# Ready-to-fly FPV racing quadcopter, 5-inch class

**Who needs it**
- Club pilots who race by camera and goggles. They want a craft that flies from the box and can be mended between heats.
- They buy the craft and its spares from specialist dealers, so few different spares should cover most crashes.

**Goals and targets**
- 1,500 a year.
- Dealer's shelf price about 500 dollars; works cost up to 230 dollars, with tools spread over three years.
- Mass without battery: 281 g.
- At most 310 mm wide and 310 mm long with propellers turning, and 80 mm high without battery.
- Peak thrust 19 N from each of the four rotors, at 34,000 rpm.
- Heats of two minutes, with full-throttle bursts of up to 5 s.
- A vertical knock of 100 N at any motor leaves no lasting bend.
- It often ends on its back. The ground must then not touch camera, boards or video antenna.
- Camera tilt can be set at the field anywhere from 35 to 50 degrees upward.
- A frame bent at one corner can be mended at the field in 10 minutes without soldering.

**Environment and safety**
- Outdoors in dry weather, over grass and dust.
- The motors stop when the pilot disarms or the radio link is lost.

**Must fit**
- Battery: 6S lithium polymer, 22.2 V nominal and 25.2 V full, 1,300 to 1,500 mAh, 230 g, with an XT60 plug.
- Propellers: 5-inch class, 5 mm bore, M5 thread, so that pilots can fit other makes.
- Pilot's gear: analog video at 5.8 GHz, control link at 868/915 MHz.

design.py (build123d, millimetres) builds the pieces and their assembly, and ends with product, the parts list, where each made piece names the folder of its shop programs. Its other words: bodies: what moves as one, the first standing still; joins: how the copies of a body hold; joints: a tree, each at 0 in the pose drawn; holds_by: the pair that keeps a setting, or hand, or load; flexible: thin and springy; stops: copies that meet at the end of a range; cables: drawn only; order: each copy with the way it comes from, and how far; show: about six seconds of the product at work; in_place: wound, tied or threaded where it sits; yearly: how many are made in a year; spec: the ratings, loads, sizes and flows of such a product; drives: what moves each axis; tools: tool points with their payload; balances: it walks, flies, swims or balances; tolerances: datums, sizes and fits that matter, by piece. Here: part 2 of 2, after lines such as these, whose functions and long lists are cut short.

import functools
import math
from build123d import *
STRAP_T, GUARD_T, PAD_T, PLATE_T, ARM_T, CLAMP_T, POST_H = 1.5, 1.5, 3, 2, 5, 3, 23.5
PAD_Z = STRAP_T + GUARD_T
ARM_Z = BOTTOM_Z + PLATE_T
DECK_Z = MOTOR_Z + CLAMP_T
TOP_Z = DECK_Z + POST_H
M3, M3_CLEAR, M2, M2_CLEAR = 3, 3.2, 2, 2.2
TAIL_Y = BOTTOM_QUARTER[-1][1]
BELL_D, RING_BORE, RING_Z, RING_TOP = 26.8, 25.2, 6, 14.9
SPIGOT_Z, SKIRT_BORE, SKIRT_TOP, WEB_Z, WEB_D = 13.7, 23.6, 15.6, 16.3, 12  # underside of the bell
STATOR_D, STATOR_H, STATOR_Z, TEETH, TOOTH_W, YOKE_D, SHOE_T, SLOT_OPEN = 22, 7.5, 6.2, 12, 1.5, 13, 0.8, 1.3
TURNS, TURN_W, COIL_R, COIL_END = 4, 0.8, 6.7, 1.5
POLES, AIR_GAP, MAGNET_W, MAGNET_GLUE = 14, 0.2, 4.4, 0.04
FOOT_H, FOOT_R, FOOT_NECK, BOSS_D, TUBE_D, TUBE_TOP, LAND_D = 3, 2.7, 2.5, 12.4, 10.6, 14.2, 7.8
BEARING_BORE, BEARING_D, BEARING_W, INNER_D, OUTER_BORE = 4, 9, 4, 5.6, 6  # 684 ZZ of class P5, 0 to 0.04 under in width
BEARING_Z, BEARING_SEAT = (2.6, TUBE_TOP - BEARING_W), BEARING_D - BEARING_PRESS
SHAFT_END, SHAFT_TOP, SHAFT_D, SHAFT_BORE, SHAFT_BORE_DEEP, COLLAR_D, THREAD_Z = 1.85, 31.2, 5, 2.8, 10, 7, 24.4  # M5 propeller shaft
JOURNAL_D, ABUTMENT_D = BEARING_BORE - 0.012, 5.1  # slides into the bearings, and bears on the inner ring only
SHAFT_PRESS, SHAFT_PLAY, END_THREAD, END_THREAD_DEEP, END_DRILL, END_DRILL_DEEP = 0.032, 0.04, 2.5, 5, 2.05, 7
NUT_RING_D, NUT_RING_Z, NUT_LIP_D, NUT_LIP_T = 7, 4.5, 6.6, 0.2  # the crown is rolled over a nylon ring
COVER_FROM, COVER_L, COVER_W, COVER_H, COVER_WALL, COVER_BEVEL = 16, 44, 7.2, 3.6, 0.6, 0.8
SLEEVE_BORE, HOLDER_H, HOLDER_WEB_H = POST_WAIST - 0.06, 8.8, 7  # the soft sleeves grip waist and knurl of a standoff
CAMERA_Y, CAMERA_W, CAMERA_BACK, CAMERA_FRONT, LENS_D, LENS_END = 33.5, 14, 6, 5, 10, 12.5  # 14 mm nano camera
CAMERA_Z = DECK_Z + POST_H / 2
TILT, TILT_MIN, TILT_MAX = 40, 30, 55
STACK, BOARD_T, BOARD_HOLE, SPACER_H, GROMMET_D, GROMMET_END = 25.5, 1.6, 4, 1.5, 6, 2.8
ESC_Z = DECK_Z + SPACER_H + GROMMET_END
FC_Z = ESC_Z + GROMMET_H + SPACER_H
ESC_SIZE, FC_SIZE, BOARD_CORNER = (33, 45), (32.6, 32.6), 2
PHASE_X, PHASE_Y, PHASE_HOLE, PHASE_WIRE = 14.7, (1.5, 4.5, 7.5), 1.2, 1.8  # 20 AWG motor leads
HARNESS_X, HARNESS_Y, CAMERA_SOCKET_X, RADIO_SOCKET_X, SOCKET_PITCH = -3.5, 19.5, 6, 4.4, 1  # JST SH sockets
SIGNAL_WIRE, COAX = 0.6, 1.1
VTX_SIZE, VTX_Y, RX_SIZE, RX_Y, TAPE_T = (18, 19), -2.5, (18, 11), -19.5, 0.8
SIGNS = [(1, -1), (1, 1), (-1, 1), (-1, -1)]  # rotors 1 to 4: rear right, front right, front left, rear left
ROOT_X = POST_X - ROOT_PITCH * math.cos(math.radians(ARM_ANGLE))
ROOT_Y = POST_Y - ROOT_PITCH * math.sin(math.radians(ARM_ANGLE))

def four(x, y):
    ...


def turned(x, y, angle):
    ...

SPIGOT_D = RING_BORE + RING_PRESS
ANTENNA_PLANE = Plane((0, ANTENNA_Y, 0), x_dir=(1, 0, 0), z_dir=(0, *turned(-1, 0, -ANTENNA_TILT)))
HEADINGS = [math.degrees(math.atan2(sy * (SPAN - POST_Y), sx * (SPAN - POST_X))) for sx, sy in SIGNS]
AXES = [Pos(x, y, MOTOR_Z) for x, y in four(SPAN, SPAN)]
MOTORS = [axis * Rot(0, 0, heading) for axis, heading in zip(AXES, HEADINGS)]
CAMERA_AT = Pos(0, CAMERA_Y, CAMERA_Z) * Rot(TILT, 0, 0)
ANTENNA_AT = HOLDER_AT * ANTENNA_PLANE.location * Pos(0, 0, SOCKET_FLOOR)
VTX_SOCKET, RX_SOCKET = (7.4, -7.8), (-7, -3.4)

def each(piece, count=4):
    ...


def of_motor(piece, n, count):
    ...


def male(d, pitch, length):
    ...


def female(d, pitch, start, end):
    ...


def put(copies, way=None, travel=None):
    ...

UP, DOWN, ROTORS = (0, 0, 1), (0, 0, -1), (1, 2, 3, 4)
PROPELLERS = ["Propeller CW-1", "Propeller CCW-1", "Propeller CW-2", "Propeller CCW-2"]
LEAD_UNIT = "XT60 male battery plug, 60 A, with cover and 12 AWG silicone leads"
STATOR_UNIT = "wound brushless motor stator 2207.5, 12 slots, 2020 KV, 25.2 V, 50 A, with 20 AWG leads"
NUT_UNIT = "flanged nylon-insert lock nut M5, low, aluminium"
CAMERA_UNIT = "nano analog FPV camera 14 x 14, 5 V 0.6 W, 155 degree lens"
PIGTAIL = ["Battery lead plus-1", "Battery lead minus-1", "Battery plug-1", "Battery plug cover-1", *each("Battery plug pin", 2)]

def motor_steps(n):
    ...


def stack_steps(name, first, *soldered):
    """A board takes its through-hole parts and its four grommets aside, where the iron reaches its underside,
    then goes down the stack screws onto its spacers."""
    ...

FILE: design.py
def point(body, place, way=None):
    return [body, [round(v, 2) for v in place], *([[round(v, 3) for v in way]] if way else [])]


def motor_lead(n, k):
    """Lead k (-1, 0, 1) of motor n: from the windings along the arm, under its cover and up to its pad. The outer lead takes the farthest pad."""
    (sx, sy), at = SIGNS[n - 1], MOTORS[n - 1]
    on_arm = lambda u, z: (at * Pos(u, -sx * sy * k * (PHASE_WIRE + 0.05), z)).position
    inward, lying = turned(-1, 0, HEADINGS[n - 1]) + (0,), PHASE_WIRE / 2 + 0.05
    y, top = PHASE_Y[1 - k], ESC_Z + BOARD_T
    return {"d": PHASE_WIRE, "finish": "black rubber", "through": [
        point("frame", on_arm(-COIL_R - 0.8, STATOR_Z - COIL_END - lying), (*inward[:2], -0.6)), point("frame", on_arm(1 - COVER_FROM, lying), inward),
        point("frame", on_arm(-COVER_FROM - COVER_L, lying), inward),
        point("frame", (sx * (20.9 + 1.75 * k), sy * (27 - 0.8 * k), DECK_Z + 2.1 - 0.6 * k), (-sx * 0.16, -sy, 0.35)),
        point("frame", (sx * (18.8 + 1.8 * k), sy * 13, top + 0.5 - 0.4 * k), (-sx * 0.18, -sy, 0.18)),
        point("frame", (sx * PHASE_X, sy * y, top + lying), (-sx, -sy, 0))]}


def coax(*points):
    return {"d": COAX, "finish": "black plastic", "through": [point("frame", *p) for p in points]}


def loom(colours, *points):
    """Wires side by side, one for each pin of a socket."""
    shifts = [(k - (len(colours) - 1) / 2) * SOCKET_PITCH for k in range(len(colours))]
    return [{"d": SIGNAL_WIRE, "finish": f"{colour} plastic", "through": [point(body, (x + shift, y, z), way) for body, (x, y, z), way in points]}
            for colour, shift in zip(colours, shifts)]


AHEAD, ASTERN = (0, 1, 0), (0, -1, 0)
PIN_Y, PLUG_END, MOUTH_Z, RADIO_Z = FC_SIZE[1] / 2 - 2, FC_SIZE[1] / 2 + 0.7, FC_Z + BOARD_T + 1.4, TOP_Z - TAPE_T - 1
FOLD_R, VTX_FOLD_Y, RX_FOLD_Y = 2, 14, 9.2
HIGH_LANE, LOW_LANE, DECK_LANE = RADIO_Z - 2.7, MOUTH_Z + 0.7, DECK_Z + 0.7


def fold(x, y, z, way):
    """Half a turn upward from (x, y, z), entered along way."""
    return [("frame", (x, y, z), way), ("frame", (x, y + way[1] * FOLD_R, z + FOLD_R), UP), ("frame", (x, y, z + 2 * FOLD_R), (0, -way[1], 0))]


def from_radio_socket(x):
    """Out of the flight controller's rear, and forward again over its socket."""
    return [("frame", (x, -PIN_Y, MOUTH_Z), ASTERN), ("frame", (x, -PLUG_END, MOUTH_Z), ASTERN), *fold(x, -20.6, HIGH_LANE - 2 * FOLD_R, ASTERN)]


LOOMS = [
    *loom(["white"] * 6 + ["black", "red"], ("frame", (HARNESS_X, HARNESS_Y, ESC_Z + BOARD_T + 2), UP),
          ("frame", (HARNESS_X, HARNESS_Y, MOUTH_Z - HARNESS_Y + PLUG_END), UP), ("frame", (HARNESS_X, PLUG_END, MOUTH_Z), ASTERN),
          ("frame", (HARNESS_X, PIN_Y, MOUTH_Z), ASTERN)),
    *loom(["yellow", "black", "red"], ("frame", (CAMERA_SOCKET_X, PIN_Y, MOUTH_Z), AHEAD), ("frame", (CAMERA_SOCKET_X, PLUG_END, MOUTH_Z), AHEAD),
          ("frame", (5, 20.2, MOUTH_Z - 4), (-0.3, 0.15, -1)), ("frame", (3.4, 25, CAMERA_Z - 5.15), (-0.15, 1, -0.15)),
          ("camera", (CAMERA_AT * Pos(3, -CAMERA_BACK, 0)).position, (0, *turned(1, 0, TILT)))),
    # The four leads to the radios each lie in a fold, which lets the roof rise 40 mm with all plugged in
    *loom(["red", "black", "yellow", "white"], *from_radio_socket(RADIO_SOCKET_X), *fold(RADIO_SOCKET_X, VTX_FOLD_Y, HIGH_LANE, AHEAD),
          ("frame", (RADIO_SOCKET_X, VTX_Y + VTX_SIZE[1] / 2, RADIO_Z + 0.5), ASTERN)),
    *loom(["red", "black", "white", "yellow"], *from_radio_socket(-RADIO_SOCKET_X), ("frame", (-RADIO_SOCKET_X, -3, LOW_LANE + 0.3), (0, 1, -0.05)),
          *fold(-RADIO_SOCKET_X, RX_FOLD_Y, LOW_LANE, AHEAD), ("frame", (-RADIO_SOCKET_X, 5, HIGH_LANE + 0.3), ASTERN),
          ("frame", (-RADIO_SOCKET_X, -9, HIGH_LANE + 0.3), ASTERN), ("frame", (-RADIO_SOCKET_X, RX_Y + RX_SIZE[1] / 2 - 0.7, RADIO_Z), (0, -1, 1))),
    coax(((VTX_SOCKET[0] + 0.5, VTX_Y + VTX_SOCKET[1] + 0.8, RADIO_Z - 1.3), (0.5, 1, -0.4)), ((9.2, 2, LOW_LANE + 1), AHEAD), ((4.6, 6.6, LOW_LANE + 1), (-1, 0, 0)),
         ((0, 2, LOW_LANE + 1), ASTERN), ((0, -22, HIGH_LANE - 0.5), (0, -1, -0.1)), ((0, -32, TOP_Z - HOLDER_H - 0.5), ASTERN),
         ((ANTENNA_AT * Pos(0, 0, -4)).position, ANTENNA_PLANE.z_dir)),
    coax(((RX_SOCKET[0], RX_Y + RX_SOCKET[1], RADIO_Z - 1.8), (-0.6, 0.3, -1)), ((-9.9, -22, FC_Z + 1.5), (-0.4, -0.05, -1)), ((-10.8, -23.9, DECK_LANE + 4.2), DOWN),
         ((-9.4, -19.8, DECK_LANE), (0.3, 1, 0)), ((-8.2, -11, DECK_LANE), AHEAD), ((-4.1, -6.9, DECK_LANE), (1, 0, 0)), ((0, -11, DECK_LANE), ASTERN),
         ((0, -28, DECK_LANE), ASTERN), ((0, -TAIL_Y - 1, ARM_Z), (0, -1, -0.8))),
]


product = {
    "name": "FPV racing quadcopter",
    "yearly": 1500,
    "balances": True,
    "pieces": {
        "Bottom plate": {"folder": "bottom_plate", "material": "aluminium 7075-T6", "finish": "black anodised"},
        "Arm": {"folder": "arm", "material": "aluminium 7075-T6", "finish": "black anodised"},
        "Top plate": {"folder": "top_plate", "material": "phenolic laminate", "finish": "#303033 plastic"},
        "Clamp plate": {"folder": "clamp_plate", "material": "aluminium 7075-T6", "finish": "black anodised",
                        "threads": [female(M3, 0.5, (x, y, 0), (x, y, CLAMP_T)) for x, y in four(ROOT_X, ROOT_Y) + four(STACK / 2, STACK / 2)]},
        "Standoff": {"folder": "standoff", "material": "aluminium 7075-T6", "finish": "black anodised"},
        "Fin": {"folder": "fin", "material": "TPU", "finish": "#2a2a2c plastic"},
        "Antenna holder": {"folder": "antenna_holder", "material": "TPU", "finish": "#2a2a2c plastic"},
        "Camera cheek": {"folder": "camera_cheek", "material": "TPU", "finish": "#2a2a2c plastic"},
        "Wire cover": {"folder": "wire_cover", "material": "PC", "finish": "clear"},
        "Battery pad": {"folder": "battery_pad", "material": "rubber CR", "finish": "black rubber"},
        "Pack guard": {"folder": "pack_guard", "material": "FR4", "finish": "black plastic"},
        "Motor base": {"folder": "motor_base", "material": "aluminium 7075-T6", "finish": "black anodised"},
        "Motor bell": {"folder": "motor_bell", "material": "aluminium 7075-T6", "finish": "grey anodised"},
        "Rotor flux ring": {"folder": "flux_ring", "material": "mild steel S235", "finish": "#38383c paint"},
        # The hollow stud yields at 4.9 kN, against 2 kN from 2 N m on its nut, and the journal at 4.7 N m.
        "Motor shaft": {"folder": "motor_shaft", "material": "alloy steel 42CrMo4", "finish": "nickel",
                        "threads": [{"male": True, "d": SHAFT_D, "pitch": 0.8, "from": [0, 0, THREAD_Z], "to": [0, 0, SHAFT_TOP]}]},
        "Propeller CW": {"folder": "propeller_cw", "material": "PC", "finish": "#8c8c8e plastic"},
        "Propeller CCW": {"folder": "propeller_ccw", "material": "PC", "finish": "#8c8c8e plastic"},
        "Speed controller": {"folder": "speed_controller", "material": "FR4", "finish": "black plastic"},
        "Flight controller": {"folder": "flight_controller", "material": "FR4", "finish": "black plastic"},
        "Motor stator": {"bought": STATOR_UNIT, "material": "electrical steel", "finish": "dark green paint", "grams": 8.5},
        "Motor windings": {"bought": STATOR_UNIT, "material": "copper", "finish": "copper", "grams": 6},
        "Rotor magnet": {"bought": "N52H arc magnet for a 14-pole motor rotor, 7.5 x 4.4 x 1.4", "material": "NdFeB", "finish": "nickel", "grams": 0.34},
        "Balancing putty": {"bought": "two-part epoxy balancing putty, one dab", "material": "epoxy", "finish": "blue plastic", "grams": 0.002},
        "Bearing outer ring": {"bought": "BEARING 684"},
        "Bearing inner ring": {"bought": "BEARING 684"},
        "Preload O-ring": {"bought": "ORING 4x1"},
        "Shaft washer": {"bought": "ISO7089 M2.5"},
        "Shaft screw, thread lock": {"bought": "ISO7380 M2.5x4"},
        "Motor screw, thread lock": {"bought": "ISO7380 M3x8", "finish": "nickel"},
        "Top screw, thread lock": {"bought": "ISO7380 M3x8", "finish": "nickel"},
        "Root screw, thread lock": {"bought": "ISO7380 M3x10", "finish": "nickel"},
        "Fin screw, thread lock": {"bought": "ISO7380 M3x10", "finish": "nickel"},
        "Standoff screw, thread lock": {"bought": "ISO7380 M3x16", "finish": "nickel"},
        "Stack screw, thread lock": {"bought": "ISO7380 M3x25", "finish": "nickel"},
        "Fin tail screw, thread lock": {"bought": "button head socket screw M2 x 8", "material": "steel", "finish": "nickel", "grams": 0.2, "threads": male(M2, 0.4, 8)},
        "Camera screw": {"bought": "button head socket screw M2 x 6, self-locking by a nylon patch", "material": "steel", "finish": "nickel", "grams": 0.17, "threads": male(M2, 0.4, 6)},
        "Fin nut": {"bought": "ISO4032 M2"},
        "Stack lock nut": {"bought": "ISO10511 M3", "finish": "blackened steel"},
        "Prop lock nut": {"bought": NUT_UNIT, "material": "aluminium", "finish": "black anodised", "grams": 0.68,
                          "threads": [female(SHAFT_D, 0.8, (0, 0, 0), (0, 0, NUT_RING_Z))]},
        "Prop nut ring": {"bought": NUT_UNIT, "material": "nylon", "finish": "white plastic", "grams": 0.02},
        "Stack spacer": {"bought": "round spacer M3 x 1.5, bore 3.2, outside 6, nylon", "material": "nylon", "finish": "black plastic", "grams": 0.05},
        "Grommet": {"bought": "silicone damping grommet M3 for a 4 mm hole", "material": "silicone", "finish": "white rubber", "grams": 0.14},
        "Capacitor": {"bought": "low-ESR electrolytic capacitor 470 uF 35 V, 10 x 12.5", "material": "aluminium", "finish": "black plastic", "grams": 1.6},
        "Battery lead plus": {"bought": LEAD_UNIT, "material": "copper in silicone", "finish": "#e8302c plastic", "grams": 1.6},
        "Battery lead minus": {"bought": LEAD_UNIT, "material": "copper in silicone", "finish": "black plastic", "grams": 1.6},
        "Battery plug": {"bought": LEAD_UNIT, "material": "nylon", "finish": "#68696c plastic", "grams": 1.2},
        "Battery plug cover": {"bought": LEAD_UNIT, "material": "nylon", "finish": "#76777b plastic", "grams": 0.7},
        "Battery plug pin": {"bought": LEAD_UNIT, "material": "brass", "finish": "gold", "grams": 0.9},
        "Camera": {"bought": CAMERA_UNIT, "material": "ABS", "finish": "black plastic", "grams": 2.7,
                   "threads": [female(M2, 0.4, (s * CAMERA_W / 2, 0, 0), (s * (CAMERA_W / 2 - 4), 0, 0)) for s in (1, -1)]},
        "Tilt stop pin": {"bought": "ISO2338 2x18"},
        "Camera lens": {"bought": CAMERA_UNIT, "material": "glass", "finish": "clear", "grams": 0.2},
        "Video transmitter": {"bought": "5.8 GHz video transmitter module, 400 mW, 5 V 2 W, U.FL", "material": "FR4", "finish": "black plastic", "grams": 1.8},
        "Receiver": {"bought": "868/915 MHz radio receiver module 11 x 18, 5 V 0.5 W, U.FL", "material": "FR4", "finish": "black plastic", "grams": 0.5},
        "Transmitter tape": {"bought": "double-sided foam tape 16 x 17", "material": "foam", "finish": "black rubber", "grams": 0.1},
        "Receiver tape": {"bought": "double-sided foam tape 16 x 9", "material": "foam", "finish": "black rubber", "grams": 0.05},
        "Video antenna": {"bought": "5.8 GHz RHCP stub antenna with U.FL lead", "material": "PC", "finish": "#9a9894 plastic", "grams": 1.4},
        "Receiver antenna": {"bought": "868/915 MHz T dipole antenna with U.FL lead", "material": "PVC", "finish": "#3a3a3c plastic", "grams": 2},
        "Cable tie": {"bought": "cable tie 1.8 x 60, nylon", "material": "nylon", "finish": "#3a3a3c plastic", "grams": 0.06, "flexible": True},
        "Battery strap": {"bought": "hook-and-loop battery strap 20 x 250", "material": "fabric", "finish": "black fabric", "grams": 3},
    },
    "bodies": {
        "frame": ["Bottom plate-1"],
        **{f"rotor {n}": [f"Motor bell-{n}", f"Motor shaft-{n}", f"Rotor flux ring-{n}", *of_motor("Rotor magnet", n, POLES), *of_motor("Bearing inner ring", n, 2),
                          f"Preload O-ring-{n}", f"Shaft washer-{n}", f"Shaft screw, thread lock-{n}", *of_motor("Balancing putty", n, 2),
                          PROPELLERS[n - 1], f"Prop lock nut-{n}", f"Prop nut ring-{n}"] for n in ROTORS},
        "camera": ["Camera-1", "Camera lens-1", *each("Camera screw", 2)],
    },
    "joins": [
        # A light press with retaining compound, which holds the ring when the hot base grows
        *[[ring, f"Motor base-{n}", "press"] for n in ROTORS for ring in of_motor("Bearing outer ring", n, 2)],
        # A close sliding fit: the ring's own balls hold it against the shaft's collar, under the O-ring's preload
        *[[f"Bearing inner ring-{2 * n}", f"Motor shaft-{n}", "press"] for n in ROTORS],
        *[[f"Motor stator-{n}", f"Motor base-{n}", "glue"] for n in ROTORS],
        *[[f"Motor shaft-{n}", f"Motor bell-{n}", "press"] for n in ROTORS],
        *[[f"Rotor flux ring-{n}", f"Motor bell-{n}", "press"] for n in ROTORS],
        *[[one, f"{wall}-{n}", "glue"] for n in ROTORS for one in of_motor("Rotor magnet", n, POLES) for wall in ("Rotor flux ring", "Motor bell")],
        *[[dab, f"{wall}-{n}", "glue"] for n in ROTORS for dab, wall in zip(of_motor("Balancing putty", n, 2), ("Rotor flux ring", "Motor bell"))],
        *[[f"Wire cover-{n}", f"Arm-{n}", "glue"] for n in ROTORS],  # taped on, and peeled off to change a motor
        *[[piece, "Speed controller-1", "solder"] for piece in ("Capacitor-1", "Battery lead plus-1", "Battery lead minus-1")],
        ["Capacitor-1", "Speed controller-1", "glue"],  # the can is bedded on the board's edge, so that its legs carry no load
        ["Battery lead plus-1", "Battery plug pin-1", "solder"], ["Battery lead minus-1", "Battery plug pin-2", "solder"],
        *[[pin, "Battery plug-1", "press"] for pin in each("Battery plug pin", 2)],  # moulded in by the plug's maker
        ["Antenna holder-1", "Standoff-1", "press"], ["Antenna holder-1", "Standoff-4", "press"], ["Video antenna-1", "Antenna holder-1", "press"],
        ["Camera cheek-1", "Standoff-2", "press"], ["Camera cheek-2", "Standoff-3", "press"],
        *[[pin, cheek, "press"] for pin in each("Tilt stop pin", 2) for cheek in each("Camera cheek", 2)],
        ["Transmitter tape-1", "Top plate-1", "glue"], ["Video transmitter-1", "Transmitter tape-1", "glue"],
        ["Receiver tape-1", "Top plate-1", "glue"], ["Receiver-1", "Receiver tape-1", "glue"],
        *[[tie, piece, "tie"] for tie in each("Cable tie", 2) for piece in ("Receiver antenna-1", "Bottom plate-1")],
        ["Battery pad-1", "Bottom plate-1", "glue"],
        *[["Battery strap-1", piece, "tie"] for piece in ("Bottom plate-1", "Pack guard-1")],  # closed on itself by hook and loop
    ],
    "joints": [
        *[{"name": f"propeller {n}", "type": "hinge", "on": "frame", "moves": f"rotor {n}", "at": list(AXES[n - 1].position), "axis": [0, 0, 1]} for n in ROTORS],
        {"name": "camera tilt", "type": "hinge", "on": "frame", "moves": "camera", "at": [0, CAMERA_Y, CAMERA_Z], "axis": [1, 0, 0],
         "range": [TILT_MIN - TILT, TILT_MAX - TILT], "holds_by": ["Camera cheek-1", "Camera-1"]},  # a screw squeezes each soft cheek on the camera
    ],
    "stops": [{"joint": "camera tilt", "at": end - TILT, "between": ["Camera-1", pin]} for end, pin in zip((TILT_MIN, TILT_MAX), each("Tilt stop pin", 2))],
    # Direct drive, 4.7 mN m an ampere: 25 A lasting, 50 A peak; 34,000 rpm under the propeller.
    "drives": [{"joint": f"propeller {n}", "by": [f"Motor stator-{n}", f"Rotor flux ring-{n}"], "rated": 0.12, "peak": 0.24, "speed": 34000 * 6, "brake": False} for n in ROTORS],
    "tools": [{"on": "Battery pad-1", "at": [0, 0, PAD_Z], "payload_kg": 0.23}],  # no tool: the load is the 6S flight battery
    # Supply rails
    #   Battery, 22.2 V (25.2 full): XT60 and two 12 AWG leads to the speed controller, with 470 uF across them.
    #   Motors 1 to 4: one three-phase bridge each on the speed controller, three 20 AWG leads. They brake electrically and sense by back-EMF.
    #   The bridges bear their lasting 25 A in the air stream of flight, and 50 A on all four (200 A through leads and shunts) for 10 s.
    #   Once they pass 110 degrees C, the speed controller throttles back.
    #   10 V and 3.3 V, 0.2 A: made on the speed controller for its gate drivers and processors.
    #   Battery, 0.3 A, four throttle lines, current and telemetry: eight-way harness to the flight controller.
    #   5 V, 1 A: converter on the flight controller; feeds camera (3 wires), video transmitter (4), receiver (4) and the 3.3 V of processor and gyro.
    #   Stop: the radio's disarm switch or a lost link ends the throttle signals; pulling the XT60 isolates. There is no switch or fuse.
    # The radios' looms are soldered to their pads. All looms end in keyed JST SH plugs and the coaxial leads in U.FL plugs; only their wires are drawn
    "cables": [motor_lead(n, k) for n in ROTORS for k in (-1, 0, 1)] + LOOMS,
    "order": [
        put(["Bottom plate-1"]), *[put([arm], UP, 10) for arm in each("Arm")],
        {"group": "clamp", "steps": [put(["Clamp plate-1"]), put(each("Stack screw, thread lock"), DOWN, 28)]}, put(["@clamp"], UP, 10),
        put(each("Root screw, thread lock"), DOWN, 14), put(each("Standoff"), UP, 10), put(each("Standoff screw, thread lock"), DOWN, 20),
        *[step for n in ROTORS for step in motor_steps(n)],
        *stack_steps("Speed controller", 1, PIGTAIL, ["Capacitor-1"]), put(each("Wire cover"), UP, 8),
        *stack_steps("Flight controller", 5), put(each("Stack lock nut"), UP, 8),
        {"group": "camera", "steps": [
            put(["Camera-1", "Camera lens-1"]), put(["Camera cheek-1"], (1, 0, 0), 8), put(["Camera screw-1"], (1, 0, 0), 10),
            put(each("Tilt stop pin", 2), (-1, 0, 0), 20), put(["Camera cheek-2"], (-1, 0, 0), 8), put(["Camera screw-2"], (-1, 0, 0), 10)]}, put(["@camera"], UP, 28),
        put(["Antenna holder-1"], UP, 12), put(["Video antenna-1"], ANTENNA_PLANE.z_dir, 20),
        put(["Receiver antenna-1"], DOWN, 8), {"put": each("Cable tie", 2), "in_place": "tied"},
        {"group": "roof", "steps": [
            put(["Top plate-1"]), put(["Fin-1"], UP, 8), put(["Fin tail screw, thread lock-1"], UP, 36), put(["Fin nut-1"], DOWN, 6),
            put(["Transmitter tape-1", "Receiver tape-1"], DOWN, 6), put(["Video transmitter-1", "Receiver-1"], DOWN, 6)]},
        put(["@roof"], UP, 35),  # held 35 mm up, it takes both U.FL plugs, and its looms go into the flight controller
        put(each("Top screw, thread lock", 2) + each("Fin screw, thread lock", 2), UP, 12),
        put(["Battery pad-1"], DOWN, 6), put(["Pack guard-1"], DOWN, 8), {"put": ["Battery strap-1"], "in_place": "wound"},
        put(PROPELLERS, UP, 16), *[put([f"Prop lock nut-{n}", f"Prop nut ring-{n}"], UP, 10) for n in ROTORS],
    ],
    "show": [
        {"move": {"camera tilt": TILT_MAX - TILT}, "seconds": 0.8},
        *[{"move": {f"propeller {n}": (-1) ** n * 360}, "seconds": 0.4} for n in ROTORS],
        {"move": {f"propeller {n}": (-1) ** n * 3600 for n in ROTORS}, "seconds": 3.6, "steady": True},
    ],
    # The seats of bearings, stator, shaft and flux ring run true within 0.01 each, which leaves 0.1 of the air gap at the worst.
    "tolerances": {
        "Motor base": {"general": "ISO 2768-fH", "datums": [[(LAND_D + BEARING_SEAT) / 4, 0, BEARING_Z[1]], [BEARING_SEAT / 2, 0, BEARING_Z[1] + BEARING_W / 2]], "features": [
            {"at": [BEARING_SEAT / 2, 0, BEARING_Z[1] + BEARING_W / 2], "size": "JS6", "ra": 0.8},
            {"at": [BEARING_SEAT / 2, 0, BEARING_Z[0] + BEARING_W / 2], "size": "JS6", "position": 0.02, "ra": 0.8},
            {"at": [(LAND_D + BEARING_SEAT) / 4, 0, BEARING_Z[0] + BEARING_W], "place": 0.02},
            {"at": [TUBE_D / 2, 0, STATOR_Z + STATOR_H / 2], "size": "js6", "position": 0.02}]},
        "Motor shaft": {"general": "ISO 2768-fH", "datums": [[(JOURNAL_D + ABUTMENT_D) / 4, 0, TUBE_TOP], [JOURNAL_D / 2, 0, BEARING_Z[1]]], "features": [
            {"at": [JOURNAL_D / 2, 0, BEARING_Z[1]], "size": "js6", "ra": 0.4},
            {"at": [(SHAFT_D + SHAFT_PRESS) / 2, 0, WEB_Z + 1], "size": "js6", "position": 0.02},
            {"at": [END_THREAD / 2 + 0.25, 0, SHAFT_END], "place": 0.02}]},
        "Motor bell": {"general": "ISO 2768-fH", "datums": [[COLLAR_D / 2 - 0.3, 0, WEB_Z], [SHAFT_D / 2, 0, WEB_Z + 1]], "features": [
            {"at": [SHAFT_D / 2, 0, WEB_Z + 1], "size": "JS6"},
            {"at": [SPIGOT_D / 2, 0, (SPIGOT_Z + RING_TOP) / 2], "size": "js6", "position": 0.02}]},
        "Rotor flux ring": {"general": "ISO 2768-fH", "datums": [[(RING_BORE + BELL_D) / 4, 0, RING_TOP - RING_Z], [RING_BORE / 2, 0, STATOR_H / 2]], "features": [
            {"at": [RING_BORE / 2, 0, STATOR_H / 2], "size": "JS6"}, {"at": [BELL_D / 2, 0, STATOR_H / 2], "position": 0.02}]}},
    "spec": {"grams": 281, "volts": 22.2, "rpm": 34000, "use": "outdoor",
             "loads": [*[{"on": f"Motor base-{n}", "newtons": 19, "way": list(UP)} for n in ROTORS],  # peak thrust
                       {"on": "Motor base-2", "newtons": 100, "way": list(DOWN)}]},  # a knock on a gate
}
